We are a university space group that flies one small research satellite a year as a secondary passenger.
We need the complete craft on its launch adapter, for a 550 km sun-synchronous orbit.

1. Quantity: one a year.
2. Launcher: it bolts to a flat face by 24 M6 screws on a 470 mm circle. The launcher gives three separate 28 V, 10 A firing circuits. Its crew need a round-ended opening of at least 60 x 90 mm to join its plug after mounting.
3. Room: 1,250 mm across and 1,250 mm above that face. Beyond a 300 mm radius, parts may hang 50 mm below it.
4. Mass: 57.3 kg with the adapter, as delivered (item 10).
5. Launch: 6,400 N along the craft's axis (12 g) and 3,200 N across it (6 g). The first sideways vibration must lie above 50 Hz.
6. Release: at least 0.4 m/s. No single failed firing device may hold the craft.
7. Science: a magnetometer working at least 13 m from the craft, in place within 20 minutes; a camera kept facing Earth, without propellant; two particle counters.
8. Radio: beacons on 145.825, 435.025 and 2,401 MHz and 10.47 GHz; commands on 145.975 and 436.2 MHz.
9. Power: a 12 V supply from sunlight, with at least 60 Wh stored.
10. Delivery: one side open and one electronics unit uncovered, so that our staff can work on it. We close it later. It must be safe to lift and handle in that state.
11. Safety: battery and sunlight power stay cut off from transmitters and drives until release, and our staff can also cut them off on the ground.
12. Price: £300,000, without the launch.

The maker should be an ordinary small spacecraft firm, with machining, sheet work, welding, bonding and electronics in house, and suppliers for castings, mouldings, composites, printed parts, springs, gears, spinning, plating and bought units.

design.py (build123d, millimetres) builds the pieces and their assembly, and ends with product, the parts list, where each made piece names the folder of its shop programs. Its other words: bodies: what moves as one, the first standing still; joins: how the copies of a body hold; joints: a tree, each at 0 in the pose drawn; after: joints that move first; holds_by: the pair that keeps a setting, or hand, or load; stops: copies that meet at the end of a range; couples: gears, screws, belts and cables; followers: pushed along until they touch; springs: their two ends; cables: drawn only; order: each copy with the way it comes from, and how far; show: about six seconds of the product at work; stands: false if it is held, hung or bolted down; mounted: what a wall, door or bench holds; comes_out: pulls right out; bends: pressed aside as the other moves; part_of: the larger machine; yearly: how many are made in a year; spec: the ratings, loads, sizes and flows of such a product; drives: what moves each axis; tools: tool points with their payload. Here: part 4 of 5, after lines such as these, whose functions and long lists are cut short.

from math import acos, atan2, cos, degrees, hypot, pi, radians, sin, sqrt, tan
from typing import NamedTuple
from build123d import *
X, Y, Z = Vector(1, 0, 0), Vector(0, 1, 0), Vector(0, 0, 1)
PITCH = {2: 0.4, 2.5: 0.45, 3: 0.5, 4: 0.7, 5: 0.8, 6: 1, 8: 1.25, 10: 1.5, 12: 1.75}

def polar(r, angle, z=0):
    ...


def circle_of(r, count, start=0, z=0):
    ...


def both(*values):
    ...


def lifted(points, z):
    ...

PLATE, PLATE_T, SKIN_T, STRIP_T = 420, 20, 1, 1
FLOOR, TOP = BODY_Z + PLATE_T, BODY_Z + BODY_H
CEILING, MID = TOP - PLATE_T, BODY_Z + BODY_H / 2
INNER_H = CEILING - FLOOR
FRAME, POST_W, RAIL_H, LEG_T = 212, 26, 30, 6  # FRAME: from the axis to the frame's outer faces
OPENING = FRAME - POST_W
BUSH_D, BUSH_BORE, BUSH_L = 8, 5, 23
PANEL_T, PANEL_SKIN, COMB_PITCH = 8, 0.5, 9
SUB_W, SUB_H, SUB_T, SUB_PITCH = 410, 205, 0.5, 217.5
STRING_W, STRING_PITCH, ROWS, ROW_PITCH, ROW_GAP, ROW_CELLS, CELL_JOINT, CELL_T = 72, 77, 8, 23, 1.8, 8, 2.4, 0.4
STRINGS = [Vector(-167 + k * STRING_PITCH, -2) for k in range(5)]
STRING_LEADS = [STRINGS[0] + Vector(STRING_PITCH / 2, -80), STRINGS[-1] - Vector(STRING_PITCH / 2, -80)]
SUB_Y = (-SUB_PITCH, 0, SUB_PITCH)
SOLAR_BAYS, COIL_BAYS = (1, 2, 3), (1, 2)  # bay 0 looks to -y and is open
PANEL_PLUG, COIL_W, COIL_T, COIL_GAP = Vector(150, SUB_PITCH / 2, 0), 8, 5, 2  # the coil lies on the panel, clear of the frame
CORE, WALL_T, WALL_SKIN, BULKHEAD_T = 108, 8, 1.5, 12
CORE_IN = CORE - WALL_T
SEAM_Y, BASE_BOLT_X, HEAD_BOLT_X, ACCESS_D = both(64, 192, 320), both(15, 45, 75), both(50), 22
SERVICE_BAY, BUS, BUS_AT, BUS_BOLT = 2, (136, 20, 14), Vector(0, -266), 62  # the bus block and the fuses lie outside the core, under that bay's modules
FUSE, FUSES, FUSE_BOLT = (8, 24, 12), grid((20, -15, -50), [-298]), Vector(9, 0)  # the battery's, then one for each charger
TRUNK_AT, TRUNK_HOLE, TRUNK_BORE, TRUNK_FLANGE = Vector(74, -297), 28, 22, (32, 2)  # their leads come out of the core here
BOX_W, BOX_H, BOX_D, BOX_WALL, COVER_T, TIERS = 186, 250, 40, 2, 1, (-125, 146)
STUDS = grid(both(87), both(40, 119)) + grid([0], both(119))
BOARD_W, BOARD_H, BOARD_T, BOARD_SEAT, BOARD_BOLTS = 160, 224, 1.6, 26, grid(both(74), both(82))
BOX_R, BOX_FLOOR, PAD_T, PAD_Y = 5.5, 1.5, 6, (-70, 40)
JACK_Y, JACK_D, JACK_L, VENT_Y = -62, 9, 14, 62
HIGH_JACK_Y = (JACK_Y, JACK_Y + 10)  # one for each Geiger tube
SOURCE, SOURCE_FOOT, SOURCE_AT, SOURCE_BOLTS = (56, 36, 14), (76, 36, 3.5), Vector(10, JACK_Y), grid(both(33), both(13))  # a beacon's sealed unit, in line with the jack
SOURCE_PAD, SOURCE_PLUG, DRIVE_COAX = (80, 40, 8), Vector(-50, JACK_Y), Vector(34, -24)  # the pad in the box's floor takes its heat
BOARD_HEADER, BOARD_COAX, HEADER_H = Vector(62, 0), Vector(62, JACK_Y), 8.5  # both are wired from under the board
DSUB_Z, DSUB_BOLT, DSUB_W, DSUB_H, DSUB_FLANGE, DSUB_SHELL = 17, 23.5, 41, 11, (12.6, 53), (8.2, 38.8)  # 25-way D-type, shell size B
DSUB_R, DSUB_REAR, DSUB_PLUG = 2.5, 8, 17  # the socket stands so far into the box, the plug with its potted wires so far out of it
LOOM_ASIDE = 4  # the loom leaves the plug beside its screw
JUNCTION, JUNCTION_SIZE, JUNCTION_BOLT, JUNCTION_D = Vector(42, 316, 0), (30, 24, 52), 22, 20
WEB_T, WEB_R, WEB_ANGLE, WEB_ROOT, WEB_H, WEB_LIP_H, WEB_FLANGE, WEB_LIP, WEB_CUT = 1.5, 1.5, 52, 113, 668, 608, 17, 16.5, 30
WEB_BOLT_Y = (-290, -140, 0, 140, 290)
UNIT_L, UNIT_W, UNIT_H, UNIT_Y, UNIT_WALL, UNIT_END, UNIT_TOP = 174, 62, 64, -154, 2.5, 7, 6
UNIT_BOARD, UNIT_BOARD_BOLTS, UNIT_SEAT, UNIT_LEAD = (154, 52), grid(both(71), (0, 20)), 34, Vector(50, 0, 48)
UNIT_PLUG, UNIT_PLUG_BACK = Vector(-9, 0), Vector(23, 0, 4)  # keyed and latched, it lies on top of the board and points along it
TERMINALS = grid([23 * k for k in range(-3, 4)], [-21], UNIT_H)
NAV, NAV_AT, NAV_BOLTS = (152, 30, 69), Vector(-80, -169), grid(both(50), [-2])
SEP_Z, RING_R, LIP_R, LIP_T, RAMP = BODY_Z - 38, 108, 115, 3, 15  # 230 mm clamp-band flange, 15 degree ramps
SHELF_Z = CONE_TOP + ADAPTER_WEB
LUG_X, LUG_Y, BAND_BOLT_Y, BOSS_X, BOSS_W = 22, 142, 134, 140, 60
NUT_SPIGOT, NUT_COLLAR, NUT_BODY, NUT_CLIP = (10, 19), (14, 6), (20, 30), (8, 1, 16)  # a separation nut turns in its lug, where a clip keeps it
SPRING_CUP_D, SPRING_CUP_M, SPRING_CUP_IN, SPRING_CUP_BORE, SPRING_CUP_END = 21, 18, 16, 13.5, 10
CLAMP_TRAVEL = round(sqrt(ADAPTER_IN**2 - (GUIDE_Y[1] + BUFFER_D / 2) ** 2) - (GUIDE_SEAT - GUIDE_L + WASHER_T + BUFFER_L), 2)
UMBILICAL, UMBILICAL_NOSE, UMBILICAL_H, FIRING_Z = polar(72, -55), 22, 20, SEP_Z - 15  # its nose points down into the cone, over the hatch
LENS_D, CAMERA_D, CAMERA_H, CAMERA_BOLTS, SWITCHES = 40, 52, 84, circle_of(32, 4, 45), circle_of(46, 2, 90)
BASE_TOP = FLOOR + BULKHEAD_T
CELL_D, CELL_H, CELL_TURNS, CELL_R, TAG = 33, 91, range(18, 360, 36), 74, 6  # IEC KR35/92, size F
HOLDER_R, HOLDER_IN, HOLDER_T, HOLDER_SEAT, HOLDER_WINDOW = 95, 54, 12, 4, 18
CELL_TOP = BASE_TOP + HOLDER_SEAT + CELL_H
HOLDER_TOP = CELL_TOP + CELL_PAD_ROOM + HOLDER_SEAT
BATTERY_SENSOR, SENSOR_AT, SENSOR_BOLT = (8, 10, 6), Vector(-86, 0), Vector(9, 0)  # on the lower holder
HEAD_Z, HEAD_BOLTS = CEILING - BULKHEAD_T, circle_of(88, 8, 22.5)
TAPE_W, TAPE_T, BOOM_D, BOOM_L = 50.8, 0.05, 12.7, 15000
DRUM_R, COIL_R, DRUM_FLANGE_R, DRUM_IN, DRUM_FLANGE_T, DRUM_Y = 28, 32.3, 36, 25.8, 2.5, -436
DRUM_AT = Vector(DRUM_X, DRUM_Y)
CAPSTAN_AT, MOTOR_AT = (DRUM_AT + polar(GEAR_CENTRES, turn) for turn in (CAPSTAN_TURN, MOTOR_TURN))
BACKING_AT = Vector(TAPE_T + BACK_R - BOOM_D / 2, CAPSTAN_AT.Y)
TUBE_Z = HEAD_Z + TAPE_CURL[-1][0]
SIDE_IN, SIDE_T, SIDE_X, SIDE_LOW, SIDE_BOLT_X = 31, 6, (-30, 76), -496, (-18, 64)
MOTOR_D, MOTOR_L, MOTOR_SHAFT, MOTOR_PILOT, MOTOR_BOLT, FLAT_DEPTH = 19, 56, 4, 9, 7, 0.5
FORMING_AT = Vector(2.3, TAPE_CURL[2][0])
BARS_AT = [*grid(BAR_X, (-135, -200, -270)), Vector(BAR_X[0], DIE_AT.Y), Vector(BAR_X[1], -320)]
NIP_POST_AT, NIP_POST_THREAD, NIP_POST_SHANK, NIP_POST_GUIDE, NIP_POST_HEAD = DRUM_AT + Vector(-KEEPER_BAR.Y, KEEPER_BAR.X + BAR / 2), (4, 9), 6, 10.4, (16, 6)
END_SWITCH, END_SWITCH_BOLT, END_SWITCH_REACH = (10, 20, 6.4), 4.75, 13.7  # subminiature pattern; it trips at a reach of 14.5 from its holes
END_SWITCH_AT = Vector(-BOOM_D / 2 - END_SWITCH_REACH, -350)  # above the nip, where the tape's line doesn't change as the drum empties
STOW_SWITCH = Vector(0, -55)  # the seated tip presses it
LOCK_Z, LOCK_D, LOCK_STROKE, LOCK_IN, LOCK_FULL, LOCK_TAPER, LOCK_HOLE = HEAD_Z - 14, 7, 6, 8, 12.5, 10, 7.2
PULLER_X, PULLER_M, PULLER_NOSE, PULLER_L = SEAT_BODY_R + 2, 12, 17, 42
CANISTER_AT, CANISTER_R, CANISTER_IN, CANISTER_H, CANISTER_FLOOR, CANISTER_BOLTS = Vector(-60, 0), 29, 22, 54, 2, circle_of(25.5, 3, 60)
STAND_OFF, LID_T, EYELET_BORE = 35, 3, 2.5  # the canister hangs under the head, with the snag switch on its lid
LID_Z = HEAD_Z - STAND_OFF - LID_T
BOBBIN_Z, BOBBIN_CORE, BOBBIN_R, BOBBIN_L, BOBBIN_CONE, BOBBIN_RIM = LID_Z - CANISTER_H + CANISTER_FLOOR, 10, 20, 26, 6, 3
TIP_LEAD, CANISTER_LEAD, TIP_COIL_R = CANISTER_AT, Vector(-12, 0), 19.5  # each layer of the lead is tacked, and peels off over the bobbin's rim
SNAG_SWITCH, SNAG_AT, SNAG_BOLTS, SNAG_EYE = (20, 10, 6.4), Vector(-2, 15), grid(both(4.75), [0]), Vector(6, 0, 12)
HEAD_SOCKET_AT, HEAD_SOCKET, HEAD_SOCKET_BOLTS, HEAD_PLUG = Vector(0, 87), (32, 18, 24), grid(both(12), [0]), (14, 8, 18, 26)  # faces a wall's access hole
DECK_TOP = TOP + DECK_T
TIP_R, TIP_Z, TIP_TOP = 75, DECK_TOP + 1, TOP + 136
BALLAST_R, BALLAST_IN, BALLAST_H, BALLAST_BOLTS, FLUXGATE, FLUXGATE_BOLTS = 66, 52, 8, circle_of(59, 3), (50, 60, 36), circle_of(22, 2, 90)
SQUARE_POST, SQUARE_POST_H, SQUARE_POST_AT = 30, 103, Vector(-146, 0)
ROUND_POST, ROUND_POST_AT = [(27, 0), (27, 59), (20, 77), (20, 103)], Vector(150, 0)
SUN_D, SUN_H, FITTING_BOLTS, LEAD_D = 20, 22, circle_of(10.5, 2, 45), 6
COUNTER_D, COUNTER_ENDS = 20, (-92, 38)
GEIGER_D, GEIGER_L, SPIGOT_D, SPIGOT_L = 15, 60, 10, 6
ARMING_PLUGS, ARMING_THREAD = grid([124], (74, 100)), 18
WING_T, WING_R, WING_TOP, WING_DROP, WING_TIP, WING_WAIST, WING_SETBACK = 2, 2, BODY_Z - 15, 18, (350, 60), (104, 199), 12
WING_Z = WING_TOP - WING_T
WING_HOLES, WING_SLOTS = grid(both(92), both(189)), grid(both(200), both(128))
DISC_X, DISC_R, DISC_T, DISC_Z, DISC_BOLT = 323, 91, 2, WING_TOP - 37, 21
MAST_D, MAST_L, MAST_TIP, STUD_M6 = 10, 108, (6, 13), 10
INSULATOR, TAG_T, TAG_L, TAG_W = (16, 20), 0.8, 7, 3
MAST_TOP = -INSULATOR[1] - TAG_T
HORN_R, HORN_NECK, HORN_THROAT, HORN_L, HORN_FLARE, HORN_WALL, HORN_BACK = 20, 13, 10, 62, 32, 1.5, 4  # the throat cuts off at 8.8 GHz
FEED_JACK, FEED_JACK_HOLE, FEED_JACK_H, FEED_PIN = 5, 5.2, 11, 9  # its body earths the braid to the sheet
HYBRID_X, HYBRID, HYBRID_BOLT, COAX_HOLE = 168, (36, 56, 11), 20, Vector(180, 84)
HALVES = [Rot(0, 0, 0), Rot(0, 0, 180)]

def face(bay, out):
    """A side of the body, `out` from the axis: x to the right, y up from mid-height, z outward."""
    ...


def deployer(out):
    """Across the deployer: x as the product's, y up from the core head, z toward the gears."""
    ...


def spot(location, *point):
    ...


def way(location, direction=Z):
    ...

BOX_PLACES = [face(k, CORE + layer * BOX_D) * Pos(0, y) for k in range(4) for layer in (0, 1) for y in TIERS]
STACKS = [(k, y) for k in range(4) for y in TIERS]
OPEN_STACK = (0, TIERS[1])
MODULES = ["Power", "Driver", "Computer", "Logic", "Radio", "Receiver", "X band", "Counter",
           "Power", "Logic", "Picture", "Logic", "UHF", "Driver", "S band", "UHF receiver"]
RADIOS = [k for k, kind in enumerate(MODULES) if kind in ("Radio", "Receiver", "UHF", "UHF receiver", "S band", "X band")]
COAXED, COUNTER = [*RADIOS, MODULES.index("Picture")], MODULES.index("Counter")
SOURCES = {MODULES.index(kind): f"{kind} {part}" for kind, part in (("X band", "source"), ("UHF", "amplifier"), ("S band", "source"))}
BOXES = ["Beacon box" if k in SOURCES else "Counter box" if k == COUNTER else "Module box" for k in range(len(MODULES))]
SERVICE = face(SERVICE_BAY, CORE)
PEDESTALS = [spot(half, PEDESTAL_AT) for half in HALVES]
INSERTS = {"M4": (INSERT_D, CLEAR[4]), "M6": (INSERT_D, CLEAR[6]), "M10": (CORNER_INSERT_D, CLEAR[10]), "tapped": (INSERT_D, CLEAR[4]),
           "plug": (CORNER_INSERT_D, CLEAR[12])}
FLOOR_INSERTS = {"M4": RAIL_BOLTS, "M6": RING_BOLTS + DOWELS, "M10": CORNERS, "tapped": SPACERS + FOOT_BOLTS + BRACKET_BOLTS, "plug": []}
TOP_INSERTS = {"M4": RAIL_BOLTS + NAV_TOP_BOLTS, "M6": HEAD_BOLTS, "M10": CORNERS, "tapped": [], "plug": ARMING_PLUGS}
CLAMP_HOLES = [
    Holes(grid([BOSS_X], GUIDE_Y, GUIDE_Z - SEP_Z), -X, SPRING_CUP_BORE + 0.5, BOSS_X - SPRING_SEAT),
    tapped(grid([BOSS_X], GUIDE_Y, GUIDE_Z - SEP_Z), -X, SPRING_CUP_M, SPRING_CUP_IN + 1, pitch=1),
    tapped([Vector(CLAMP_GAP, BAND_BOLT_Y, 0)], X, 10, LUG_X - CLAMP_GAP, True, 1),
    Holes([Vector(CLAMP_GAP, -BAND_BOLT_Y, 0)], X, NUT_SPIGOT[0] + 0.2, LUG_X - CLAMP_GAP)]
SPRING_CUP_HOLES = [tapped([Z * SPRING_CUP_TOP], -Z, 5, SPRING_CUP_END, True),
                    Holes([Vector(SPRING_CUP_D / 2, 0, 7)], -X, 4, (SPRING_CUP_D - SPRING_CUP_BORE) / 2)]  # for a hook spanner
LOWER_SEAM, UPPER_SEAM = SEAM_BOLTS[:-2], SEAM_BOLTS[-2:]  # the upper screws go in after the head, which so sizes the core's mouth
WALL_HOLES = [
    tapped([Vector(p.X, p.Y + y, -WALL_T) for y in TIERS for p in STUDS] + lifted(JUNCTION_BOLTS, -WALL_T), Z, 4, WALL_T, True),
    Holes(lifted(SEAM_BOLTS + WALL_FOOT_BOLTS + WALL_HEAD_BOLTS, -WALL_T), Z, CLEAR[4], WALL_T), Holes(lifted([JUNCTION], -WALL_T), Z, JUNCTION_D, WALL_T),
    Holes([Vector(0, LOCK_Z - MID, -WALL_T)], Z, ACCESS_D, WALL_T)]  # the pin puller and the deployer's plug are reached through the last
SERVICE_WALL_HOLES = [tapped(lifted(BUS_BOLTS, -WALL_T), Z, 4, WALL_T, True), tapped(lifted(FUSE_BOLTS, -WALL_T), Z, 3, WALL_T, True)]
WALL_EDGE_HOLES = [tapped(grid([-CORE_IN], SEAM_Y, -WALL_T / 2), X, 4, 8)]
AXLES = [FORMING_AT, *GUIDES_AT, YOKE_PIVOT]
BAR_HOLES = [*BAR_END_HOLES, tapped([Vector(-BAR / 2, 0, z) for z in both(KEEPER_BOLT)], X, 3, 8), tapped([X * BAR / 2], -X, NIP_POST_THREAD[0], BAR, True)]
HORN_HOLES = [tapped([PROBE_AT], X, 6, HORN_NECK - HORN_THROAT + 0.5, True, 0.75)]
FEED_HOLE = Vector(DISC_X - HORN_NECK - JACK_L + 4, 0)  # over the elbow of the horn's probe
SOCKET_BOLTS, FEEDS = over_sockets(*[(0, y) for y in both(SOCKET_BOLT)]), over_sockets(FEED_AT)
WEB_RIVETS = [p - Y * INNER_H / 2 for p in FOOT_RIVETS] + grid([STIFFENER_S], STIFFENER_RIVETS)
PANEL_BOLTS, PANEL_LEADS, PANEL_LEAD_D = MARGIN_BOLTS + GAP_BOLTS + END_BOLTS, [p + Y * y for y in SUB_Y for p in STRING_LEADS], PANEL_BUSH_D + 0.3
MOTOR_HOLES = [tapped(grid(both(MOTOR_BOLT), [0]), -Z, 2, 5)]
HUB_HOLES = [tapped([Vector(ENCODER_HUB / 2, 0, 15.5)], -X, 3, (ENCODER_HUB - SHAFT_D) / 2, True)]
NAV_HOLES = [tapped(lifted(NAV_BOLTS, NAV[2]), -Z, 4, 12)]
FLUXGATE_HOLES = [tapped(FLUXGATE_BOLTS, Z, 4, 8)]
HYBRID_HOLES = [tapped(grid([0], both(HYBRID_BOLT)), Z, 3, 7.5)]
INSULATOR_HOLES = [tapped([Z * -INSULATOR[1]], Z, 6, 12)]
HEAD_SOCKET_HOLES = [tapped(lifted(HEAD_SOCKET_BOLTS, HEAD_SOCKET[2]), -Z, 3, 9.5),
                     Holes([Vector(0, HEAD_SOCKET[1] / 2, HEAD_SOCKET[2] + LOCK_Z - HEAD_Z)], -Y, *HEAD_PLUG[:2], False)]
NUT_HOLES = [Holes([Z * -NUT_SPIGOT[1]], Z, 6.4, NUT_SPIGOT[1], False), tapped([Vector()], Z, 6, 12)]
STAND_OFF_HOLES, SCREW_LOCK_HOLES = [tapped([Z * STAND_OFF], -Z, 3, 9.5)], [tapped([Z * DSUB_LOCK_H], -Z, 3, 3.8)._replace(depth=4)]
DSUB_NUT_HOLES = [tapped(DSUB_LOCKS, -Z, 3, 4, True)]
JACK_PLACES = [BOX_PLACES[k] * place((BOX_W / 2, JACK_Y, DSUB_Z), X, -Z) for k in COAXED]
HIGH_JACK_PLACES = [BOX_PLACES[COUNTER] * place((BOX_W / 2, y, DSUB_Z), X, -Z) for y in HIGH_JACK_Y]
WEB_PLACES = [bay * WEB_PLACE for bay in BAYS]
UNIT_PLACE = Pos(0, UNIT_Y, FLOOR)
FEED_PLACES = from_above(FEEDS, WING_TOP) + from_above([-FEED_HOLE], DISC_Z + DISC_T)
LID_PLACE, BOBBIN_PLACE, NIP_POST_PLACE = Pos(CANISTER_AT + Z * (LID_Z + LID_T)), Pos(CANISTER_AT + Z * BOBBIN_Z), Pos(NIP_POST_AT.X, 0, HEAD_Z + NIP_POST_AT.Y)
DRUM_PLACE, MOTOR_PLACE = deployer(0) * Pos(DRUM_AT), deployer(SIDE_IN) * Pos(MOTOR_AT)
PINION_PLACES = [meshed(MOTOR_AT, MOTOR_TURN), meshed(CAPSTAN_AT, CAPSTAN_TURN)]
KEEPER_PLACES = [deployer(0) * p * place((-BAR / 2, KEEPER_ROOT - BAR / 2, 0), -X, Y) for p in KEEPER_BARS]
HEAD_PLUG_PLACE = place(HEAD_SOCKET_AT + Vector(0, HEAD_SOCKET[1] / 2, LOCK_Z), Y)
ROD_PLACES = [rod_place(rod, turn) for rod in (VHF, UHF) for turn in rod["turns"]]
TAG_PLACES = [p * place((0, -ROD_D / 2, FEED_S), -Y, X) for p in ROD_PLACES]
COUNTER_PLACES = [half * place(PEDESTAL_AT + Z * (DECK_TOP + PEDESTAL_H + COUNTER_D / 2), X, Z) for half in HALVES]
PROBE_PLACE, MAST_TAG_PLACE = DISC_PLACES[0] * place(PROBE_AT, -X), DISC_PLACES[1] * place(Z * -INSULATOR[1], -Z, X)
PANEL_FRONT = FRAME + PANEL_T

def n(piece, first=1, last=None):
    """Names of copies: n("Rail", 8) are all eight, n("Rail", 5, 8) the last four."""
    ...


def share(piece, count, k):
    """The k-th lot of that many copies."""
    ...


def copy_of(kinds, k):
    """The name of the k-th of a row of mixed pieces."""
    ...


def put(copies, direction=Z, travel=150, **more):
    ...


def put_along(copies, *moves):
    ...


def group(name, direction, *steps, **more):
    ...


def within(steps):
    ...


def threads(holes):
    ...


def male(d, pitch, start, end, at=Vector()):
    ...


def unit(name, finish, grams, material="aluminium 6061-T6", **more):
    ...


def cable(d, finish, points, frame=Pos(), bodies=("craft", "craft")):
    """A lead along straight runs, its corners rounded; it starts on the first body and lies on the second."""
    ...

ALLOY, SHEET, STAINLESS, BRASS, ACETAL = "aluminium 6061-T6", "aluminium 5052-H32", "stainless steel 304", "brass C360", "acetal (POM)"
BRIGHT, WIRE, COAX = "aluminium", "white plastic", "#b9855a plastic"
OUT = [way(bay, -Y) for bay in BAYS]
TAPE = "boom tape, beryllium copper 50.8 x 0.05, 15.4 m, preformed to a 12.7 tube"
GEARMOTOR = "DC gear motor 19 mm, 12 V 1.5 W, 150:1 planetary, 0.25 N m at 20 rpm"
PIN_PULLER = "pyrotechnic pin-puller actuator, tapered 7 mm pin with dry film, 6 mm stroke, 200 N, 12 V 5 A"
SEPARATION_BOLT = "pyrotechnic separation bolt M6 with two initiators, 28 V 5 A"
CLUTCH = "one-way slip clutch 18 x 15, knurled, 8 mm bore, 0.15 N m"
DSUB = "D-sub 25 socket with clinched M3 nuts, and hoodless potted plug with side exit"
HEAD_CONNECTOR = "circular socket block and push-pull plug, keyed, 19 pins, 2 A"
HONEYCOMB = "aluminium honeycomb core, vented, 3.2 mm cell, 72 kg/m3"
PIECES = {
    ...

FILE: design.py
    "Bolt stud": unit(SEPARATION_BOLT, "stainless steel", 7, STAINLESS, threads=[male(6, 1, -LUG_X + 4, -LUG_X - 9)]),
    "Separation nut": unit("pyrotechnic separation nut M6, 28 V 5 A", "stainless steel", 55, STAINLESS, threads=threads(NUT_HOLES)),
    "Floor honeycomb": unit(HONEYCOMB + ", 18 thick", BRIGHT, 215), "Top honeycomb": unit(HONEYCOMB + ", 18 thick, sheet", BRIGHT, 215),
    "Solar honeycomb": unit(HONEYCOMB + ", 7 thick", BRIGHT, 145),
    "Lifting eye": unit("eye bolt M10 x 36, ring 60", "stainless steel", 85, STAINLESS, threads=[male(10, 1.5, 0, -PLATE_T - 16)]),
    "Cell string": unit("silicon solar cell string, 8 x 8 cells with cover glass, 3.6 V 1.8 W", "#26262e plastic", 16, "glass"),
    "Panel plug": unit("solar panel connector, 8 pins, 2 A", "#d9c27a plastic", 8, "PBT-GF30"),
    "Torque coil": unit("air-core magnetorquer coil 368 x 620, 12 V 2 W", "copper", 420, "copper"),
    "Module connector": unit(DSUB, "#d9c27a plastic", 12, "PBT-GF30", threads=threads(DSUB_NUT_HOLES)),
    "Module plug": unit(DSUB, "#d9c27a plastic", 20, "PBT-GF30"),
    "Screw lock": unit("D-sub female screw lock M3, 4.5 high", "brass", 0.8, BRASS, threads=[male(3, 0.5, 0, -6), *threads(SCREW_LOCK_HOLES)]),
    "Coax jack": unit("coaxial bulkhead jack M6 with push-on elbow plug, 50 ohm", "brass", 7, BRASS, threads=[male(6, 0.75, 0, -PAD_T - 2)]),
    "High-voltage jack": unit("coaxial bulkhead jack M6 with latching elbow plug, 1.5 kV", "brass", 7, BRASS, threads=[male(6, 0.75, 0, -PAD_T - 2)]),
    "Feed jack": unit("coaxial bulkhead jack M5 with solder pin and snap-on plug, 50 ohm", "brass", 3, BRASS, threads=[male(FEED_JACK, 0.5, 0, -6)]),
    "X band source": unit("phase-locked source 10.47 GHz in a flanged case, 0.125 W out at 50 ohm, 12 V 2.4 W", "silver", 70),
    "S band source": unit("phase-locked source 2401 MHz in a flanged case, 0.125 W out at 50 ohm, 12 V 1.8 W", "silver", 65),
    "UHF amplifier": unit("amplifier 435 MHz with low-pass filter in a flanged case, 10 mW in, 0.65 W out at 50 ohm, 12 V 2.4 W", "silver", 60),
    "Junction": unit("bulkhead junction module, 100 ways, 5 A", "#e8e4d8 plastic", 55, "PBT-GF30"),
    "Terminal": unit("insulated feed-through terminal M6, 10 A", "brass", 7, BRASS, threads=[male(6, 0.75, 0, -7)]),
    "Navigation magnetometer": unit("three-axis fluxgate magnetometer, 12 V 0.3 W", "white paint", 340, threads=threads(NAV_HOLES)),
    "Science magnetometer": unit("three-axis fluxgate sensor head, 12 V 0.3 W", "#c8a850 paint", 295, threads=threads(FLUXGATE_HOLES)),
    "Camera": unit("frame-transfer CCD camera 256 x 256 with lens, clock drivers and 2 V video output, 12 V 2 W", "black paint", 480),
    "Separation switch": unit("plunger switch M12, 12 V 10 A", "stainless steel", 35, STAINLESS, threads=[male(12, 1, 0, -BULKHEAD_T)]),
    "Stow switch": unit("plunger switch M12, 12 V 1 A", "stainless steel", 25, STAINLESS, threads=[male(12, 1, 0, BULKHEAD_T)]),
    # The cells are potted into their seats with thermal compound, which isn't drawn
    "Battery cell": unit("NiCd cell size F, sleeved, 1.2 V 6 Ah, both tags on top", "stainless steel", 225, STAINLESS),
    "Battery sensor": unit("battery probe: two 1k NTC thermistors and two 40 C thermostats", "black plastic", 3, "PBT-GF30"),
    "Battery fuse": unit("fuse 5 x 20, 10 A slow, in a closed holder", "black plastic", 6, "PBT-GF30"),
    "Charge fuse": unit("fuse 5 x 20, 1.6 A fast, in a closed holder", "black plastic", 6, "PBT-GF30"),
    "Thermal pad": unit("self-adhesive acrylic thermal gap pad 2 mm, 3 W/mK", "#8fa4b8 rubber", 4, "rubber"),
    "Bus block": unit("terminal block, 96 ways, 10 A", "#d9c27a plastic", 60, "PBT-GF30"),
    "Tape coil": unit(TAPE, "copper", 314, "phosphor bronze"), "Tape run": unit(TAPE, "copper", 8, "phosphor bronze", flexible=True),
    "Capstan tyre": unit("silicone rubber tube 14 x 8, 60 Shore A", "#b0452c rubber", 6, "silicone"),
    "Clutch shell": unit(CLUTCH, "stainless steel", 14, STAINLESS), "Clutch hub": unit(CLUTCH, "stainless steel", 20, STAINLESS),
    "Deployer socket": unit(HEAD_CONNECTOR, BRIGHT, 26, threads=threads(HEAD_SOCKET_HOLES)), "Deployer plug": unit(HEAD_CONNECTOR, BRIGHT, 16),
    "Boom tube": unit(TAPE, "copper", 1.2, "phosphor bronze"),
    "Boom motor": unit(GEARMOTOR, "stainless steel", 75, STAINLESS, threads=threads(MOTOR_HOLES)), "Motor shaft": unit(GEARMOTOR, "stainless steel", 3, STAINLESS),
    "Encoder": unit("incremental shaft encoder, 8 mm bore, 5 V", "black plastic", 14, "PBT-GF30"),
    "Encoder hub": unit("incremental shaft encoder, 8 mm bore, 5 V", BRIGHT, 5, threads=threads(HUB_HOLES)),
    "End switch": unit("microswitch with roller lever, 12 V 1 A", "black plastic", 3, "PBT-GF30"),
    "Pin puller": unit(PIN_PULLER, "stainless steel", 55, STAINLESS, threads=[male(PULLER_M, 1, 0, -PULLER_NOSE)]),
    "Lock pin": unit(PIN_PULLER, "stainless steel", 10, "stainless steel 420"),
    "Tip cable coil": unit("limp signal cable 1.2 mm with a polyester braid, 15.5 m, layer-wound with a back twist and tacked to peel at 0.03 N", "white plastic", 45, "PET"),
    "Snag switch": unit("low-torque microswitch with wire lever and ceramic eye, 1 mN m, 12 V 0.5 A", "black plastic", 3, "PBT-GF30"),
    "Eyelet": unit("polished ceramic thread eyelet, flanged, 2.5 bore", "white plastic", 0.3, "glass"),
    "Stand-off": unit("hexagon stand-off M3 x 35, male and female", "stainless steel", 7, STAINLESS, threads=[male(3, 0.5, 0, -8), *threads(STAND_OFF_HOLES)]),
    "Sun sensor": unit("sun sensor, 20 mm, 5 V", "#20243a plastic", 12), "Geiger tube": unit("Geiger-Mueller tube with end window, 15 x 60, earthed shell, 4M7 in its anode cap", "#8a8a90 paint", 14, STAINLESS),
    "Arming plug": unit("arming socket M12 with red plug, 12 V 10 A", "#c0281e plastic", 22, threads=[male(12, 1, 0, -ARMING_THREAD)]),
    "Hybrid": unit("four-way quadrature hybrid with a transmitter and a receiver port, 145 or 435 MHz, 50 ohm", BRIGHT, 45, threads=threads(HYBRID_HOLES)),
    "Horn probe": unit("coaxial jack M6 with 7 mm probe and push-on elbow plug, 50 ohm", "brass", 6, BRASS, threads=[male(6, 0.75, 0, HORN_THROAT - HORN_NECK)]),
    "Mast insulator": unit("ceramic stand-off insulator 16 x 20, M6 stud and bush", "white plastic", 14, "glass", threads=[male(6, 1, 0, STUD_M6), *threads(INSULATOR_HOLES)]),
    **{name: unit(f"crimp ring terminal M{m}, tinned", "silver", 0.2 * m, "copper") for name, m in (("Feed tag", 3), ("Mast tag", 6))},
    "Rod cap": unit("rubber end cap for 12.7 tube", "#e8403c plastic", 1, "rubber")}
for name, piece in PIECES.items():
    if "folder" in piece:
        piece["folder"] = name.lower().replace(" ", "_")
PIECES["Mast"]["threads"] = [male(6, 1, MAST_TOP + 2, MAST_TOP + STUD_M6)]
PIECES["Horn"]["threads"] = [male(6, 1, 2, STUD_M6), *threads(HORN_HOLES)]
PIECES["Spring cup"]["threads"] = [male(SPRING_CUP_M, 1, -2, -SPRING_CUP_IN), *threads(SPRING_CUP_HOLES)]
PIECES["Clamp half"]["threads"] = threads(CLAMP_HOLES)
PIECES["Nip post"]["threads"] = [male(NIP_POST_THREAD[0], PITCH[NIP_POST_THREAD[0]], -2, -NIP_POST_THREAD[1])]
PIECES["Tie bar"]["threads"] = threads(BAR_HOLES)
PIECES["Core wall"]["threads"] = threads(WALL_HOLES + WALL_EDGE_HOLES)
PIECES["Service wall"]["threads"] = threads(WALL_HOLES + WALL_EDGE_HOLES + SERVICE_WALL_HOLES)


def inserts_of(top):
    counts = {kind: (len(FLOOR_INSERTS[kind]), len(TOP_INSERTS[kind])) for kind in INSERTS}
    names = dict(zip(INSERTS, ("Small insert", "Large insert", "Corner insert", "Tapped insert", "Plug insert")))
    return [f"{names[kind]}-{k + 1 + top * count[0]}" for kind, count in counts.items() for k in range(count[top])]


def sandwich(top):
    name = ("Floor", "Top")[top]
    return [put([f"{name} skin-1"]), put([f"{name} honeycomb-1"]), put(inserts_of(top)), put([f"{name} skin-2"]),
            *[put([f"Edge strip-{4 * top + k + 1}"], OUT[k]) for k in range(4)]]


def sandwich_joins(top):
    name = ("Floor", "Top")[top]
    return [[c, f"{name} honeycomb-1", "glue"] for c in n(f"{name} skin", 2) + inserts_of(top) + share("Edge strip", 4, top)]

def module(k):
    """Box k with its board, sockets and locked plug, built on the bench and slid onto its studs."""
    out, board = OUT[k // 4], copy_of([f"{kind} board" for kind in MODULES], k)
    side = Z.cross(out)
    cooling = [put([board.replace("Power board", piece)], out) for piece in ("Heat block", "Thermal pad") if MODULES[k] == "Power"]
    source = [put(copies, out) for j, box in enumerate(SOURCES) if box == k for copies in ([f"{SOURCES[k]}-1"], share("Source screw", len(SOURCE_BOLTS), j))]
    jacks = [put([f"Coax jack-{j + 1}"], side) for j, box in enumerate(COAXED) if box == k] + [put([c], side) for c in n("High-voltage jack", 2) if k == COUNTER]
    return group(f"module {k + 1}", out, put([copy_of(BOXES, k)], out), put_along([f"Module connector-{k + 1}"], side * -20, out * 60), put(share("Screw lock", 2, k), side),
                 *jacks, *cooling, *source, put([board], out), put(share("Board screw", 4, k), out), put([f"Module plug-{k + 1}"], side), put(share("Plug screw", 2, k), side))


def web(k):
    front = way(WEB_PLACES[k])
    return [*group(f"web {k + 1}", Z, put([f"Web-{k + 1}"], front), put([f"Web foot-{k + 1}"], front), put([f"Web stiffener-{k + 1}"], -front),
                   put(share("Web rivet", len(WEB_RIVETS), k), front), put([f"Balance weight-{k + 1}"], -front), put(share("Weight screw", 2, k), front)),
            put(share("Seam screw", len(LOWER_SEAM), k), OUT[k])]


def wall(k, *fittings):
    """A wall with its junction, pushed onto its dowels and screwed to the base."""
    name = copy_of(["Service wall" if bay == SERVICE_BAY else "Core wall" for bay in range(4)], k)
    return [*group(f"wall {k + 1}", OUT[k], *[put(copies, OUT[k]) for copies in ([name], [f"Junction-{k + 1}"], share("Junction screw", 2, k), *fittings)]),
            put(share("Wall screw", len(BASE_BOLT_X), k), OUT[k])]


def solar_face(k):
    out, bolts = OUT[SOLAR_BAYS[k]], len(PANEL_BOLTS)
    coil = [put([f"Torque coil-{j + 1}"], -out) for j, bay in enumerate(COIL_BAYS) if bay == SOLAR_BAYS[k]]
    return [*group(f"solar face {k + 1}", out, put([f"Solar skin-{2 * k + 1}"], out), put([f"Solar honeycomb-{k + 1}"], out), put(share("Panel insert", bolts, k), out),
                   put([f"Solar skin-{2 * k + 2}"], out), put(share("Substrate", 3, k), out), put(share("Panel bush", len(PANEL_LEADS), k), out),
                   put(share("Cell string", 15, k), out), put([f"Panel plug-{k + 1}"], -out), *coil), put(share("Panel screw", bolts, k), out)]


def clamp_parts(k):
    return [f"Clamp half-{k + 1}", f"Separation nut-{2 - k}", f"Nut clip-{2 - k}", *[c for piece in ("Spring cup", "Catcher screw", "Catcher washer", "Catcher buffer") for c in share(piece, 2, k)]]


def sprung_open(*halves):
    return {c: [(-1) ** k * CLAMP_TRAVEL, 0, 0] for k in halves for c in clamp_parts(k) + share("Clamp spring", 2, k)}


def clamp(k, side):
    catchers = [group(f"catcher {j}", -side, *[put([f"Catcher {piece}-{j}"], side) for piece in ("screw", "washer", "buffer")], travel=99, aside=sprung_open(*range(k)))
                for j in (2 * k + 1, 2 * k + 2)]
    half = group(f"clamp half {k + 1}", side, put([f"Clamp half-{k + 1}"], side), put([f"Separation nut-{2 - k}"], side), put([f"Nut clip-{2 - k}"], side.cross(Z), 30))
    return [put(share("Guide bush", 2, k), side), *half, put(share("Clamp spring", 2, k), side), put(share("Spring cup", 2, k), side),
            *catchers[0], *catchers[1]]


def aerial(j):
    """A rod, glued into its socket on the bench, with its feed tag and cap."""
    kind, k = RODS[j]
    along, across = way(ROD_PLACES[j]), way(TAG_PLACES[j])
    return group(f"aerial {j + 1}", -Z, put([f"{kind} socket-{k}"]), put([f"{kind} rod-{k}"], along), put([f"Rod cap-{j + 1}"], along),
                 put([f"Feed tag-{j + 1}"], across), put([f"Feed screw-{j + 1}"], across), put([f"Feed nut-{j + 1}"], -across))


def tie_bar(k, *steps):
    """Slid in between the side plates, and screwed to both."""
    return [*steps, put([f"Bar screw-{2 * k + 1}"], -Y), put([f"Bar screw-{2 * k + 2}"], Y)]


def keeper(k):
    off = way(KEEPER_PLACES[k], -Z)
    steps = [put([f"Tie bar-{len(BARS_AT) + k + 1}"], off), put([f"Keeper spring-{k + 1}"], -off), put(share("Keeper screw", 2, k), -off)]
    return tie_bar(len(BARS_AT) + 1 + k, {"group": f"keeper {k + 1}", "steps": steps}, put_along([f"@keeper {k + 1}"], off * 8, X * 120))


def bearing(kind, k):
    return [f"{kind} outer ring-{k}", f"{kind} inner ring-{k}"]


def counter(k):
    out = way(COUNTER_PLACES[k], -Z)
    return group(f"counter {k + 1}", Z, put([f"Pedestal-{k + 1}"]), put([f"Counter tube-{k + 1}"]), put([f"Geiger tube-{k + 1}"], out))


RODS = [(kind, k) for kind in ("VHF", "UHF") for k in (1, 2, 3, 4)]
TIP_STEPS = [  # the tape is first run out through the seat, the stem pinned to its end, and the tip then wound down
    put(["Tip base-1"]), *group("stem", -Z, put(["Tip stem-1"]), put(["Tape plug-1"], -Z), put(["Boom tube-1"], -Z), put(["Tip pin-1"], Y)),
    put(["Stem screw-1"]), put(["Science magnetometer-1"]), put(n("Fluxgate screw", 2), -Z), put(["Tip weight-1"]), put(n("Tip weight screw", 3)),
    put(["Lead bush-10"]), put(["Tip can-1"]), put(n("Can screw", 6), -Z)]
CANISTER_STEPS = [
    put(["Canister-1"]), put(["Sheet bush-4"], -Z), *group("bobbin", Z, put(["Lead bobbin-1"]), put(["Tip cable coil-1"], in_place="wound")), put(["Bobbin screw-1"], -Z),
    *group("lid", Z, put(["Canister lid-1"]), put(["Eyelet-1"], -Z), put(["Snag switch-1"]), put(n("Snag screw", 2))), put(n("Stand-off", 3))]
FRAME_SCREWS = n("Bar screw", 2 * (len(BARS_AT) + 1))  # of the tie bars and the tape guide
DEPLOYER_STEPS = [
    put(["Gear side plate-1"], Y), put(bearing("Bearing", 1), Y), put(bearing("Nip bearing", 1), Y),
    put(["Boom motor-1", "Motor shaft-1"], Y), put(n("Motor screw", 2), -Y),
    *group("drum", Y, put(["Drum-1"], Y), put(["Drum shaft-1"], Y), put(["Drum pin-1"]), put(n("Tape screw", 2), X), put(["Tape coil-1"], in_place="wound")),
    *group("capstan", Y, put(["Capstan-1"], Y), put(["Capstan tyre-1"], Y)),
    put(n("Roller axle", 3), Y), put(["Forming roller-1", *n("Guide roller", 2)], Y),
    put([*n("Tie bar", len(BARS_AT)), "Tape guide-1"], Y), put(FRAME_SCREWS[::2], -Y),
    *group("encoder side", Y, put(["Encoder side plate-1"], -Y), put(bearing("Bearing", 2), -Y), put(bearing("Nip bearing", 2), -Y)),
    put(FRAME_SCREWS[1::2], Y), *keeper(0), *keeper(1),
    {"group": "yoke", "steps": [put(["Nip yoke-1"], Y), put(["Backing roller-1"], Y), put(bearing("Nip bearing", 3), -Y), put(bearing("Nip bearing", 4), Y)]},
    put_along(["@yoke"], (26, 0, 21), X * 120), put(["Roller axle-4"], Y), put_along(["Nip spring-1"], Z * 5, X * 60), put_along(["Nip post-1"], Z * 54, X * 60),
    put(["Encoder-1", "Encoder hub-1"], Y), put(n("Encoder screw", 2), Y), put(["Hub screw-1"], X),
    *group("clutched gear", -Y, put(["Drum gear-1"], -Y), put(["Clutch shell-1", "Clutch hub-1"], -Y)), put(["Gear pin-1"]),
    put(n("Pinion", 2), -Y), *[put([f"Pinion screw-{k + 1}"], way(p, X)) for k, p in enumerate(PINION_PLACES)],
    put(["Tape run-1"], in_place="threaded"),
    *group("end switch", -X, put(["Switch post-1"]), put(["End switch-1"], -Y), put(n("Switch screw", 2), -Y)), put(n("Setting screw", 2), Y),
    *group("head", Z, put(["Core head-1"]), put(["Tip seat-1"], -Z), put(n("Seat screw", 4), -Z), put(["Lead bush-9"]), put(["Stow switch-1", "Deployer socket-1"], -Z),
           *group("canister", -Z, *CANISTER_STEPS), put(n("Head screw", 5, 9))), put(n("Head screw", 4))]
WING_STEPS = [
    put(["Wing-1"]), put(n("Sheet bush", 2)), put(n("Feed jack", 8)), put(n("Jack nut", 8), -Z),
    put(n("Hybrid", 2)), put(n("Hybrid screw", 4), -Z), put(n("Disc post", 2), -Z), put(n("Disc screw", 4)),
    *group("disc 1", -Z, put(["Disc-1"]), put(["Sheet bush-3"])), *group("disc 2", -Z, put(["Disc-2"]), put(["Feed jack-9"]), put(["Jack nut-9"], -Z)),
    put(["Horn-1"], -Z), put(["Horn probe-1"], -X, 30), put(["Mast insulator-1"], -Z), put(["Mast tag-1"], -Z),
    *group("wire antenna", -Z, put(["Mast-1"]), *[put([f"Loop-{k + 1}"], polar(1, 225 + 90 * k)) for k in range(4)], put(["Hoop-1"], -Z)),
    *[step for j in range(len(RODS)) for step in aerial(j)], put(n("Socket screw", 16))]
TOP_STEPS = [
    *DEPLOYER_STEPS, *group("top plate", Z, *sandwich(1)),
    *group("deck", Z, put(["Deck-1"]), put(n("Lead bush", 3, 7), -Z), put(["Square post-1", "Round post-1"]), put(n("Sun sensor", 2)), *counter(0), *counter(1),
           put(n("Fitting screw", 8), -Z)), put(n("Deck bolt", 8)), put(n("Arming plug", 2)), *group("tip", Z, *TIP_STEPS), put(["Pin puller-1", "Lock pin-1"], X, 250)]
CRAFT_STEPS = [
    *sandwich(0), *group("core base", Z, put(["Core base-1"]), *[put(share("Wall dowel", 2, k), OUT[k]) for k in range(4)]),
    put(["Separation ring-1"], -Z), put(n("Ring dowel", 2), -Z), put(n("Ring bolt", 12), -Z),
    put(["Camera-1"]), put(n("Camera screw", 4)), put(n("Separation switch", 2)), put(["Cell holder-1"]), put(["Battery sensor-1"]), put(["Sensor screw-1"]),
    put(n("Battery cell", 10)), put(n("Cell pad", 10)), put(n("Battery pillar", 4)), put(["Cell holder-2"]),
    put(n("Battery screw", 4)), *wall(0), *wall(1), *wall(3), *web(0), *web(3),
    *group("distribution unit", OUT[0], put(["Distribution case-1"]), put(["Case strap-1"], -Y), put(["Lead bush-8"], Y), put(n("Terminal", 7)), put(["Distribution board-1"], -Z), put(n("Distribution screw", 4), -Z),
           *[step for k, side in enumerate((X, -X)) for step in (put([f"End bracket-{k + 1}"], side), put(share("Bracket screw", 3, k), side))],
           put(n("Tie rod", 4), X), put(share("Tie nut", 4, 0), X), put(share("Tie nut", 4, 1), -X)), put(n("Bracket foot screw", 4)),
    # The core's leads are laid through the open side and drawn through the bush as the last wall goes on. They are ended on the block outside, with the fuses out.
    *wall(SERVICE_BAY, ["Trunk bush-1", "Bus block-1", "Battery fuse-1", *n("Charge fuse", 2)], n("Bus screw", 2), n("Fuse screw", len(FUSES))),
    *web(1), *web(2), put(n("Foot screw", 4)),
    *[step for k in range(4) for step in (put([f"Corner post-{k + 1}"], OUT[k]), put_along(share("Lip screw", len(WEB_BOLT_Y), k), OUT[k] * -40, Z.cross(OUT[k]) * 80))],
    put(n("Post screw", 4), -Z),
    *[put([f"Rail-{k + 1}"], OUT[k]) for k in range(4)], put(n("Rail screw", 12), -Z),
    put(n("Lead bush", 2), -Z), put(n("Wing spacer", 6), -Z), *group("wing", -Z, *WING_STEPS), put(n("Wing screw", 6), -Z),
    *[put(share("Stack stud", 2 * len(STUDS), k), OUT[k]) for k in range(4)], *[step for k in range(16) for step in module(k)],
    *[put([f"Module cover-{j + 1}"], OUT[k]) for j, (k, y) in enumerate(s for s in STACKS if s != OPEN_STACK)],
    *[put(share("Stack nut", 2 * len(STUDS), k), OUT[k]) for k in range(4)],
    *group("top", Z, *TOP_STEPS, travel=600), put(n("Lifting eye", 4)), *[put(share("Wall screw", 2, 2 * len(BASE_BOLT_X) + k), OUT[k]) for k in range(4)],
    *[put(share("Seam screw", len(UPPER_SEAM), 2 * len(LOWER_SEAM) + k), OUT[k]) for k in range(4)],
    put(["Navigation magnetometer-1"], OUT[0]), put(n("Magnetometer screw", 2)), put(["Deployer plug-1"], Y),
    *[put([f"Rail-{k + 5}"], OUT[k]) for k in range(4)], put(n("Rail screw", 13, 24)), *[step for k in range(3) for step in solar_face(k)]]
CLAMPS = [[*clamp_parts(k), f"Bolt cartridge-{k + 1}", f"Bolt stud-{2 - k}"] for k in (0, 1)]
MOVING = {
    "right clamp": CLAMPS[0], "left clamp": CLAMPS[1], "plunger": ["Plunger-1", "Plunger stop-1", "Stop screw-1"], "lock pin": ["Lock pin-1"], "tip": within(TIP_STEPS),
    "drum": ["Drum-1", "Drum shaft-1", "Drum pin-1", "Clutch hub-1", "Gear pin-1", "Tape coil-1", *n("Tape screw", 2), "Encoder hub-1", "Hub screw-1", *n("Bearing inner ring", 2)],
    "drum gear": ["Drum gear-1", "Clutch shell-1"], "pinion": ["Motor shaft-1", "Pinion-1", "Pinion screw-1"],
    "capstan": ["Capstan-1", "Capstan tyre-1", "Pinion-2", "Pinion screw-2", *n("Nip bearing inner ring", 2)],
    "nip yoke": ["Nip yoke-1", *n("Nip bearing outer ring", 3, 4)], "backing roller": ["Backing roller-1", *n("Nip bearing inner ring", 3, 4)],
    "forming roller": ["Forming roller-1"], "left guide roller": ["Guide roller-1"], "right guide roller": ["Guide roller-2"]}
SPINDLES = {"drum": DRUM_AT, "drum gear": DRUM_AT, "pinion": MOTOR_AT, "capstan": CAPSTAN_AT, "backing roller": BACKING_AT,
            **dict(zip(("forming roller", "left guide roller", "right guide roller"), AXLES))}
CLAMPS_OPEN = {"right clamp": CLAMP_TRAVEL, "left clamp": CLAMP_TRAVEL}
TAPE_X = TAPE_T / 2 - BOOM_D / 2
PEEL_R, RIM_Z = (BOBBIN_R + CANISTER_IN) / 2, BOBBIN_Z + BOBBIN_L + BOBBIN_CONE + BOBBIN_RIM
TIP_CABLE = cable(1.2, WIRE, [(TIP_COIL_R, 0, BOBBIN_Z + 14), (PEEL_R, 0, BOBBIN_Z + BOBBIN_L), (PEEL_R, 0, RIM_Z + 2), (0, 0, LID_Z - 6), (0, 0, LID_Z + LID_T + 2),
                              SNAG_EYE + Z * (LID_Z + LID_T), (0, 0, CEILING - BUSH_L - 1), (0, 0, HEAD_Z + 3)], Pos(TIP_LEAD))
TIP_CABLE["through"] += cable(1.2, WIRE, [*lifted([TIP_LEAD], TIP_Z), *lifted([TIP_LEAD], TIP_Z + 38), (-FLUXGATE[0] / 2, 0, TIP_Z + 38)], bodies=("tip", "tip"))["through"]
BOOM_CABLES = [  # the flat tape off the drum and off the capstan, the tube that it forms as it is paid out, and the tip instrument's lead
    {"d": TAPE_T, "finish": "copper", "through": [[body, [TAPE_X, 0, z], [0, 0, 1]] for body, z in (
        ("drum", HEAD_Z + DRUM_Y), ("craft", HEAD_Z + FORMING_AT.Y), ("craft", TUBE_Z - 2), ("tip", TUBE_Z))]},
    {"d": TAPE_T, "finish": "copper", "through": [[body, [TAPE_X, 0, z], [0, 0, 1]] for body, z in (
        ("capstan", HEAD_Z + CAPSTAN_AT.Y), ("craft", HEAD_Z + FORMING_AT.Y), ("craft", TUBE_Z - 2), ("tip", TUBE_Z))]},
    {"d": BOOM_D, "finish": "copper", "through": [["craft", [0, 0, TUBE_Z - 2], [0, 0, 1]], ["tip", [0, 0, TUBE_Z], [0, 0, 1]]]},
    TIP_CABLE]


def bay_cables():
    """Looms run up the gap to the right of the modules."""
    loom, level, ceiling = BOX_W / 2 + DSUB_PLUG / 2, JUNCTION.Y, INNER_H / 2
    left, right = (JUNCTION.X + x for x in both(JUNCTION_SIZE[0] / 2))
    bays, cables = [face(k, CORE) for k in range(4)], []
    for bay in bays:
        for tier, layer, lane in ((1, 0, DSUB_Z + LOOM_ASIDE), (0, 0, 30), (0, 1, 39), (1, 1, 47)):
            y, z = TIERS[tier] + DSUB_W / 2, DSUB_Z + layer * BOX_D + LOOM_ASIDE
            sidestep = [(loom, y + 20, z), (loom, y + 70, lane)] * (lane != z)
            cables.append(cable(4, WIRE, [(loom, y, z), *sidestep, (loom, level, lane), (right, level, lane)], bay))
    rear, dip = BOX_W / 2 - PAD_T - DSUB_REAR, BOX_FLOOR + 2  # a ribbon leads from the socket to the header
    tail = [(rear, 0, DSUB_Z), (rear - 6, 0, DSUB_Z), (rear - 6, 0, dip), BOARD_HEADER + Z * dip, BOARD_HEADER + Z * (BOARD_SEAT - HEADER_H)]
    cables += [cable(1, WIRE, tail, box) for box in BOX_PLACES]
    jack, output, inlet = BOX_W / 2 - PAD_T - 2, SOURCE_AT + X * SOURCE[0] / 2, SOURCE_AT - X * SOURCE[0] / 2
    for k, y in [(k, JACK_Y) for k in COAXED if k not in SOURCES] + [(COUNTER, y) for y in HIGH_JACK_Y]:
        cables.append(cable(1.8, COAX, [(jack, y, DSUB_Z), (BOARD_COAX.X, y, DSUB_Z), (BOARD_COAX.X, y, BOARD_SEAT)], BOX_PLACES[k]))
    for k in SOURCES:  # semi-rigid line from the unit straight to the jack, and its lead to the board's keyed socket
        cables.append(cable(2.2, "copper", [output + Z * DSUB_Z, (jack, JACK_Y, DSUB_Z)], BOX_PLACES[k]))
        cables.append(cable(1.2, WIRE, [*lifted([inlet, SOURCE_PLUG], SOURCE_PAD[2] + SOURCE_FOOT[2] + 1), SOURCE_PLUG + Z * (BOARD_SEAT - HEADER_H)], BOX_PLACES[k]))
    tail = [DRIVE_COAX + Z * BOARD_SEAT, DRIVE_COAX + Z * DSUB_Z, (DRIVE_COAX.X, SOURCE_AT.Y + SOURCE[1] / 2, DSUB_Z)]
    cables.append(cable(1.8, COAX, tail, BOX_PLACES[MODULES.index("UHF")]))
    plug, coil = PANEL_PLUG + Vector(0, 15, FRAME - CORE - 5), PANEL_PLUG + Z * (FRAME - CORE - COIL_T / 2)
    cables += [cable(3, WIRE, [plug, plug + Y * 45, (130, level + 8, 44), (right, level + 8, 44)], bays[k]) for k in SOLAR_BAYS]
    cables += [cable(2, WIRE, [(OPENING - COIL_GAP - COIL_W, coil.Y, coil.Z), coil + X * 8], bays[k]) for k in COIL_BAYS]
    for k, start in ((1, PULLER_X + PULLER_L - CORE), (2, HEAD_PLUG_PLACE.position.Y + HEAD_PLUG[3] - CORE)):  # through the access holes
        cables.append(cable(3, WIRE, [(0, level, start), (0, level, 29), (left, level, 29)], bays[k]))
    cables.append(cable(3, WIRE, [(x, level, 49) for x in (NAV_AT.X + NAV[0] / 2, left)], bays[0]))
    for k, at in ((1, ROUND_POST_AT), (3, SQUARE_POST_AT)):
        z = at.length - CORE
        cables.append(cable(1.5, WIRE, [(0, DECK_TOP + SQUARE_POST_H - SUN_H - MID, z), (0, level, z), (left, level, z)], bays[k]))
    for at, y in zip(ARMING_PLUGS, (level + 7, level - 7)):
        cables.append(cable(3, WIRE, [(at.Y, ceiling - 3, at.X - CORE), (at.Y, y, at.X - CORE), (right, y, at.X - CORE)], bays[1]))
    return cables


def geiger_cables():
    """A screened lead from each of the Counter module's jacks runs under the ceiling, over a web and up a pedestal: its core to the anode, its braid to the shell."""
    high, cables = (CEILING + MID + WEB_H / 2) / 2, []
    for j, (jack, tube, foot) in enumerate(zip(HIGH_JACK_PLACES, COUNTER_PLACES, PEDESTALS)):
        elbow, rise = (spot(jack, -out, 0, JACK_L - 4) for out in (JACK_D / 2, 17 - 4 * j))
        over = lifted([rise, Vector(rise.X, 0.8 * foot.Y), foot + X * 110, foot + X * 30], high)
        cables.append(cable(1.8, COAX, [elbow, rise, *over[:1], *over[1 + j:], *lifted([foot + X * 16, foot], high - 8), tube.position, spot(tube, 0, 0, COUNTER_ENDS[0] + 2 + GEIGER_L)]))
    return cables


def solar_cables():
    """The five strings of a sub-panel are in series; their two ends pass through the panel to its plug."""
    end, tab, back, cables = (ROWS * ROW_PITCH - ROW_GAP) / 2, STRING_W / 4, -PANEL_T - 5, []
    for k in SOLAR_BAYS:
        for tier, y in enumerate(SUB_Y):
            frame = face(k, PANEL_FRONT + SUB_T) * Pos(0, y)
            for j, (a, b) in enumerate(zip(STRINGS, STRINGS[1:])):
                s = (-1) ** j
                link = [a + Vector(tab, s * end), a + Vector(tab, s * (end + 4)), b + Vector(-tab, s * (end + 4)), b + Vector(-tab, s * end)]
                cables.append(cable(0.6, WIRE, lifted(link, 0.3), frame))
            for s, string, hole in zip((-1, 1), (STRINGS[0], STRINGS[-1]), STRING_LEADS):
                front = [string + Vector(-s * tab, s * end), string + Vector(-s * tab, s * (end + 4)), Vector(hole.X, string.Y + s * (end + 4))]
                pin_at = PANEL_PLUG + Vector(-8, 9 * (tier - 1) + 2 * s - y, back)
                cables.append(cable(0.6, WIRE, [*lifted(front, 0.3), hole + Z * 2, hole + Z * back, pin_at - X * 20, pin_at], frame))
    return cables


def core_cables():
    slots = iter([*circle_of(TRUNK_BORE / 2 - 3.2, 11, 190), Vector()])  # in the trunk bush

    def through_bush(d, points, rise, *outside):
        """Crosses between battery and deployer, drops in the corner and comes out through the service wall."""
        slot = TRUNK_AT + next(slots)
        lane = spot(SERVICE, slot - Z * (33 + 0.6 * (TRUNK_AT.Y - slot.Y)))
        across = lifted([Vector(points[-1]), lane], HOLDER_TOP + rise)
        return cable(d, WIRE if d != 1.8 else COAX, [*points, *across, lane, *[spot(SERVICE, p) for p in (slot + Z * outside[0].Z, *outside)]])

    def to_bus(d, way_in, *points, rise):
        end = BUS_AT + Vector(way_in)
        return through_bush(d, points, rise, end + Z * (BUS[2] + 14 + 3 * d), end + Z * BUS[2])

    def trunk(k, way_in, rise):
        return to_bus(5, way_in, *[spot(face(k, CORE), JUNCTION - Z * z) for z in (16, 34)], rise=rise)

    def fuse_end(k, s):
        return FUSES[k] + Vector(0, 8 * s, FUSE[2])

    def fuse_link(k, s):
        ends = [fuse_end(k, s), Vector(FUSES[k].X + 3 * s, BUS_AT.Y - 5, BUS[2])]
        return cable(2, WIRE, [ends[0], *lifted(ends, BUS[2] + 11 - 2 * s), ends[1]], SERVICE)

    def to_socket(d, k, *points):
        """Runs up behind the encoder's side plate to the deployer's socket."""
        last, back = Vector(points[-1]), HEAD_SOCKET_AT + Vector(3 * k - 7.5, -HEAD_SOCKET[1] / 2, LOCK_Z)
        lane = back - Y * 16
        return cable(d, WIRE, [*points, (last.X, lane.Y, last.Z), *lifted([lane], last.Z + 30), lane, back])

    tag_z = CELL_TOP + 2
    tags = [[polar(CELL_R, a + 108, tag_z) + polar(s, a + 198) for s in both(TAG)] for a in CELL_TURNS]  # the string ends beside the trunk bush
    plug, lead = UNIT_PLACE * Pos(UNIT_PLUG + Z * UNIT_SEAT), UNIT_LEAD + Z * FLOOR
    switch, snag = spot(deployer(0), END_SWITCH_AT + X * (2 - END_SWITCH[0] / 2)), spot(LID_PLACE, SNAG_AT + Vector(0, SNAG_SWITCH[1] / 2, SNAG_SWITCH[2] / 2))
    video = spot(SERVICE.inverse() * JACK_PLACES[-1], 0, -JACK_D / 2, JACK_L - 4)
    return [
        trunk(2, (40, 5), 24), through_bush(2, [tags[0][0]], 16, fuse_end(0, -1) + Z * 14, fuse_end(0, -1)),
        trunk(3, (30, 5), 30), to_bus(2, (50, -5), tags[-1][1], rise=18),
        trunk(0, (10, 5), 36), through_bush(1.8, [(10, -23, BASE_TOP + CAMERA_H)], 22, video - Y * 70, video),
        trunk(1, (0, 5), 42), to_bus(3, (-10, 5), (-10, -23, BASE_TOP + CAMERA_H), rise=20),
        *[to_bus(3, (-25 - 8 * k, 5), p + Z * (BASE_TOP + 22), rise=27) for k, p in enumerate(SWITCHES)],
        to_bus(2, (-40, 5), *[SENSOR_AT + Vector(x, y, BASE_TOP + HOLDER_T + z) for x, y, z in ((0, 0, BATTERY_SENSOR[2]), (0, 0, 22), (42, 0, 22), (42, 18, 50))], rise=16),
        to_bus(4, (20, 5), *[spot(plug, UNIT_PLUG_BACK + X * x) for x in (0, 10)], lead + Y * UNIT_Y, lead + Y * (14 - CORE_IN), rise=48),
        *[fuse_link(k, s) for k in range(len(FUSES)) for s in (1, -1) if k or s > 0],
        *[cable(2, WIRE, [a[1], *lifted([a[1], b[0]], HOLDER_TOP + 12), b[0]]) for a, b in zip(tags, tags[1:])],
        *[cable(1.5, WIRE, [spot(UNIT_PLACE, p - Z * 7), spot(UNIT_PLACE, p.X, p.Y, UNIT_SEAT)]) for p in TERMINALS],
        cable(1.5, WIRE, [snag, snag + Y * 42, *[HEAD_SOCKET_AT + Vector(-7.5, -HEAD_SOCKET[1] / 2 - y, LOCK_Z) for y in (16, 0)]]),
        to_socket(1.2, 5, *[spot(BOBBIN_PLACE, CANISTER_LEAD - Z * z) for z in (0, 24)]),
        to_socket(2, 1, *[STOW_SWITCH + Vector(x, 0, HEAD_Z - z) for x, z in ((0, 22), (0, 100), (-40, 100))]),
        to_socket(2, 2, switch, switch - X * 16),
        to_socket(2, 3, *[spot(MOTOR_PLACE, x, 0, 7 - MOTOR_L) for x in (-MOTOR_D / 2, -45)]),
        to_socket(2, 4, *[spot(DRUM_PLACE, 0, y, -SIDE_IN - SIDE_T - 7) for y in (14, 40)])]


def antenna_cables():
    """One hybrid feeds the four long rods and the other the four short ones, by leads cut to their phase. Each ends at a jack, whose pin is wired to the rod's tag."""
    level, side, cables = WING_TOP + 7, HYBRID[1] / 2, []
    for j, (feed, tag) in enumerate(zip(FEEDS, TAG_PLACES)):
        band = j // 4
        at, high = spot(HALVES[band], feed), level - 2 + 4 * band
        turn = degrees(atan2(at.Y, at.X))
        s, far = (1 if turn > 0 else -1), abs(turn) > 90
        way_round = [polar(136 - 8 * band, s * a, high) for a in range(30, int(abs(turn)) - 15, 20)] if far else [(162, s * 75, high)]
        above = [spot(HALVES[band], p) for p in [(162 - 8 * far, s * y, high) for y in (side, side + 15)] + way_round]
        jack = feed + Z * high
        cables.append(cable(1.5, COAX, [*above, jack + (above[-1] - jack).normalized() * 3]))
        cables.append(cable(1, WIRE, [feed + Z * (WING_TOP - FEED_PIN), feed + Z * (WING_Z - 36), *[spot(tag, -3 - TAG_L - x, 0, TAG_W / 2) for x in (8, 0)]]))
    barrel = spot(MAST_TAG_PLACE, -6 - TAG_L, 0, TAG_W / 2)
    cables.append(cable(1, WIRE, [spot(FEED_PLACES[-1], 0, 0, -FEED_PIN), -FEED_HOLE + Z * barrel.Z, barrel]))
    ends = {"X band": PROBE_PLACE.position.Z + JACK_D / 2, "S band": DISC_Z + DISC_T + FEED_JACK_H}
    for j, k in enumerate(RADIOS):
        half, upper, outer = HALVES[k // 8], k % 2, k % 4 // 2
        elbow = spot(half * JACK_PLACES[j], 0, -JACK_D / 2, JACK_L - 4)
        drop = [elbow, elbow - Z * 14, elbow + Vector(5, 14, -44)] if upper else [elbow]  # past the lower module's plug
        hole = COAX_HOLE + Vector(2 * outer - 1, 2 * upper - 1)
        if MODULES[k] in ends:
            end = [WING_SLOTS[-1] + Z * level, WING_SLOTS[-1] + Z * (WING_Z - 9), FEED_HOLE + Z * (WING_Z - 9), FEED_HOLE + Z * ends[MODULES[k]]]
        else:
            end = [(173 + 4 * (upper + outer), y, level) for y in (60, side)]
        cables.append(cable(1.8, COAX, [*drop, *lifted(drop[-1:], FLOOR + 80), hole + Z * (FLOOR + 30), hole + Z * level, *end], half))
    return cables

def pyro_cables():
    """Each bolt has a lead from each of the launcher's two firing circuits, and each nut one from a third."""
    cables, rear = [], UMBILICAL + Z * (SHELF_Z + UMBILICAL_H)
    for k, half in enumerate(HALVES):
        for lane, s, start, turn in ((0.7, -1.1, LUG_X + 18, 85), (0.7, 1.1, LUG_X + 18, 85), (-1.2, 0, -LUG_X - NUT_BODY[1], -66)):
            high, body = rear.Z + 11 + s, list(CLAMPS_OPEN)[k if start > 0 else 1 - k]
            outside = [(start, BAND_BOLT_Y, SEP_Z + s), (turn, BAND_BOLT_Y, SEP_Z + s), (turn, 152, FIRING_Z + s), (lane, 152, FIRING_Z + s), (lane, 66, FIRING_Z + s), (lane, 66, high)]
            round_plunger = [polar(72 + lane, a, high) for a in (50, 0)] * (k == 0)
            pin_at = rear + Vector(3 - 6 * k, 3 * s)
            cables.append(cable(2, WIRE, [*[spot(half, p) for p in outside], *round_plunger, *lifted([pin_at], high), pin_at], bodies=(body, "adapter")))
    return cables


product = {
    "name": "Research microsatellite on its launch adapter",
    "yearly": 1,
    "part_of": "launch vehicle", "stands": False, "mounted": ["Base ring-1"],
    "pieces": PIECES,
    "bodies": {"adapter": ["Base ring-1"], "craft": [c for c in within(CRAFT_STEPS) if not any(c in body for body in MOVING.values())], **MOVING},
    "joins": [
        *sandwich_joins(0), *sandwich_joins(1),
        *[[c, f"Solar honeycomb-{k + 1}", "glue"] for k in range(3) for c in share("Solar skin", 2, k) + share("Panel insert", len(PANEL_BOLTS), k) + share("Panel bush", len(PANEL_LEADS), k)],
        *[[c, f"Solar skin-{2 * k + 2}", "glue"] for k in range(3) for c in share("Substrate", 3, k)],
        *[[c, f"Substrate-{k + 1}", "glue"] for k in range(9) for c in share("Cell string", 5, k)],
        *[[f"Panel plug-{k + 1}", f"Solar skin-{2 * k + 1}", "glue"] for k in range(3)],
        *[[f"Torque coil-{j + 1}", f"Solar skin-{2 * SOLAR_BAYS.index(k) + 1}", "glue"] for j, k in enumerate(COIL_BAYS)],
        ["Cone shell-1", "Base ring-1", "glue"], ["Case strap-1", "Distribution case-1", "glue"], ["Capstan tyre-1", "Capstan-1", "glue"],
        *[[f"Heat block-{j + 1}", copy_of(BOXES, k), "glue"] for j, k in enumerate(k for k, kind in enumerate(MODULES) if kind == "Power")],
        *[[f"Thermal pad-{k}", f"Heat block-{k}", "glue"] for k in (1, 2)], *[[f"Catcher buffer-{k}", f"Catcher screw-{k}", "glue"] for k in (1, 2, 3, 4)],
        *[[c, "Adapter ring-1", "press"] for c in ("Clocking pin-1", *n("Guide bush", 4))], *[[c, "Core base-1", "press"] for c in n("Wall dowel", 8)],
        *[[c, "Separation ring-1", "press"] for c in n("Ring dowel", 2)], *[[c, "Gear side plate-1", "press"] for c in n("Roller axle", len(AXLES))],
        ["Bearing outer ring-1", "Gear side plate-1", "press"], ["Bearing outer ring-2", "Encoder side plate-1", "press"], ["Clutch shell-1", "Drum gear-1", "press"],
        *[[c, seat, "press"] for c, seat in zip(n("Nip bearing outer ring", 4), ["Gear side plate-1", "Encoder side plate-1", *2 * ["Nip yoke-1"]])],
        *[[c, shaft, "press"] for k, shaft in enumerate(("Capstan-1", "Backing roller-1")) for c in share("Nip bearing inner ring", 2, k)],
        *[[c, "Drum shaft-1", "press"] for c in ("Drum pin-1", "Gear pin-1", *n("Bearing inner ring", 2))],  # the rings are a light k5 fit, drawn size on size
        ["Tape coil-1", "Drum-1", "linked"],  # the two Tape screws pass through its first turn
        ["Tip pin-1", "Tip stem-1", "press"], *[["Boom tube-1", c, "glue"] for c in ("Tape plug-1", "Tip stem-1")],  # epoxy on both faces of the tape's end
        ["Tip cable coil-1", "Lead bobbin-1", "glue"],  # its first layer is bonded, and the others are tacked
        ["Eyelet-1", "Canister lid-1", "glue"], ["Trunk bush-1", "Service wall-1", "glue"],
        *[[c, host, "glue"] for c, host in zip(n("Lead bush", 12), 2 * ["Floor honeycomb-1"] + 5 * ["Deck-1"] + ["Distribution case-1", "Core head-1", "Tip base-1"] + 2 * ["Adapter ring-1"])],
        *[[c, host, "glue"] for c, host in zip(n("Sheet bush", 4), 2 * ["Wing-1"] + ["Disc-1", "Canister-1"])],
        ["Sun sensor-1", "Square post-1", "glue"], ["Sun sensor-2", "Round post-1", "glue"],
        *[[f"{a}-{k}", f"Counter tube-{k}", how] for k in (1, 2) for a, how in (("Pedestal", "weld"), ("Geiger tube", "glue"))],  # TIG
        *[[c, other, "solder"] for c in n("Loop", 4) for other in ("Mast-1", "Hoop-1")],
        *[join for j, (kind, k) in enumerate(RODS) for join in ([f"{kind} rod-{k}", f"{kind} socket-{k}", "glue"], [f"Rod cap-{j + 1}", f"{kind} rod-{k}", "press"])]],
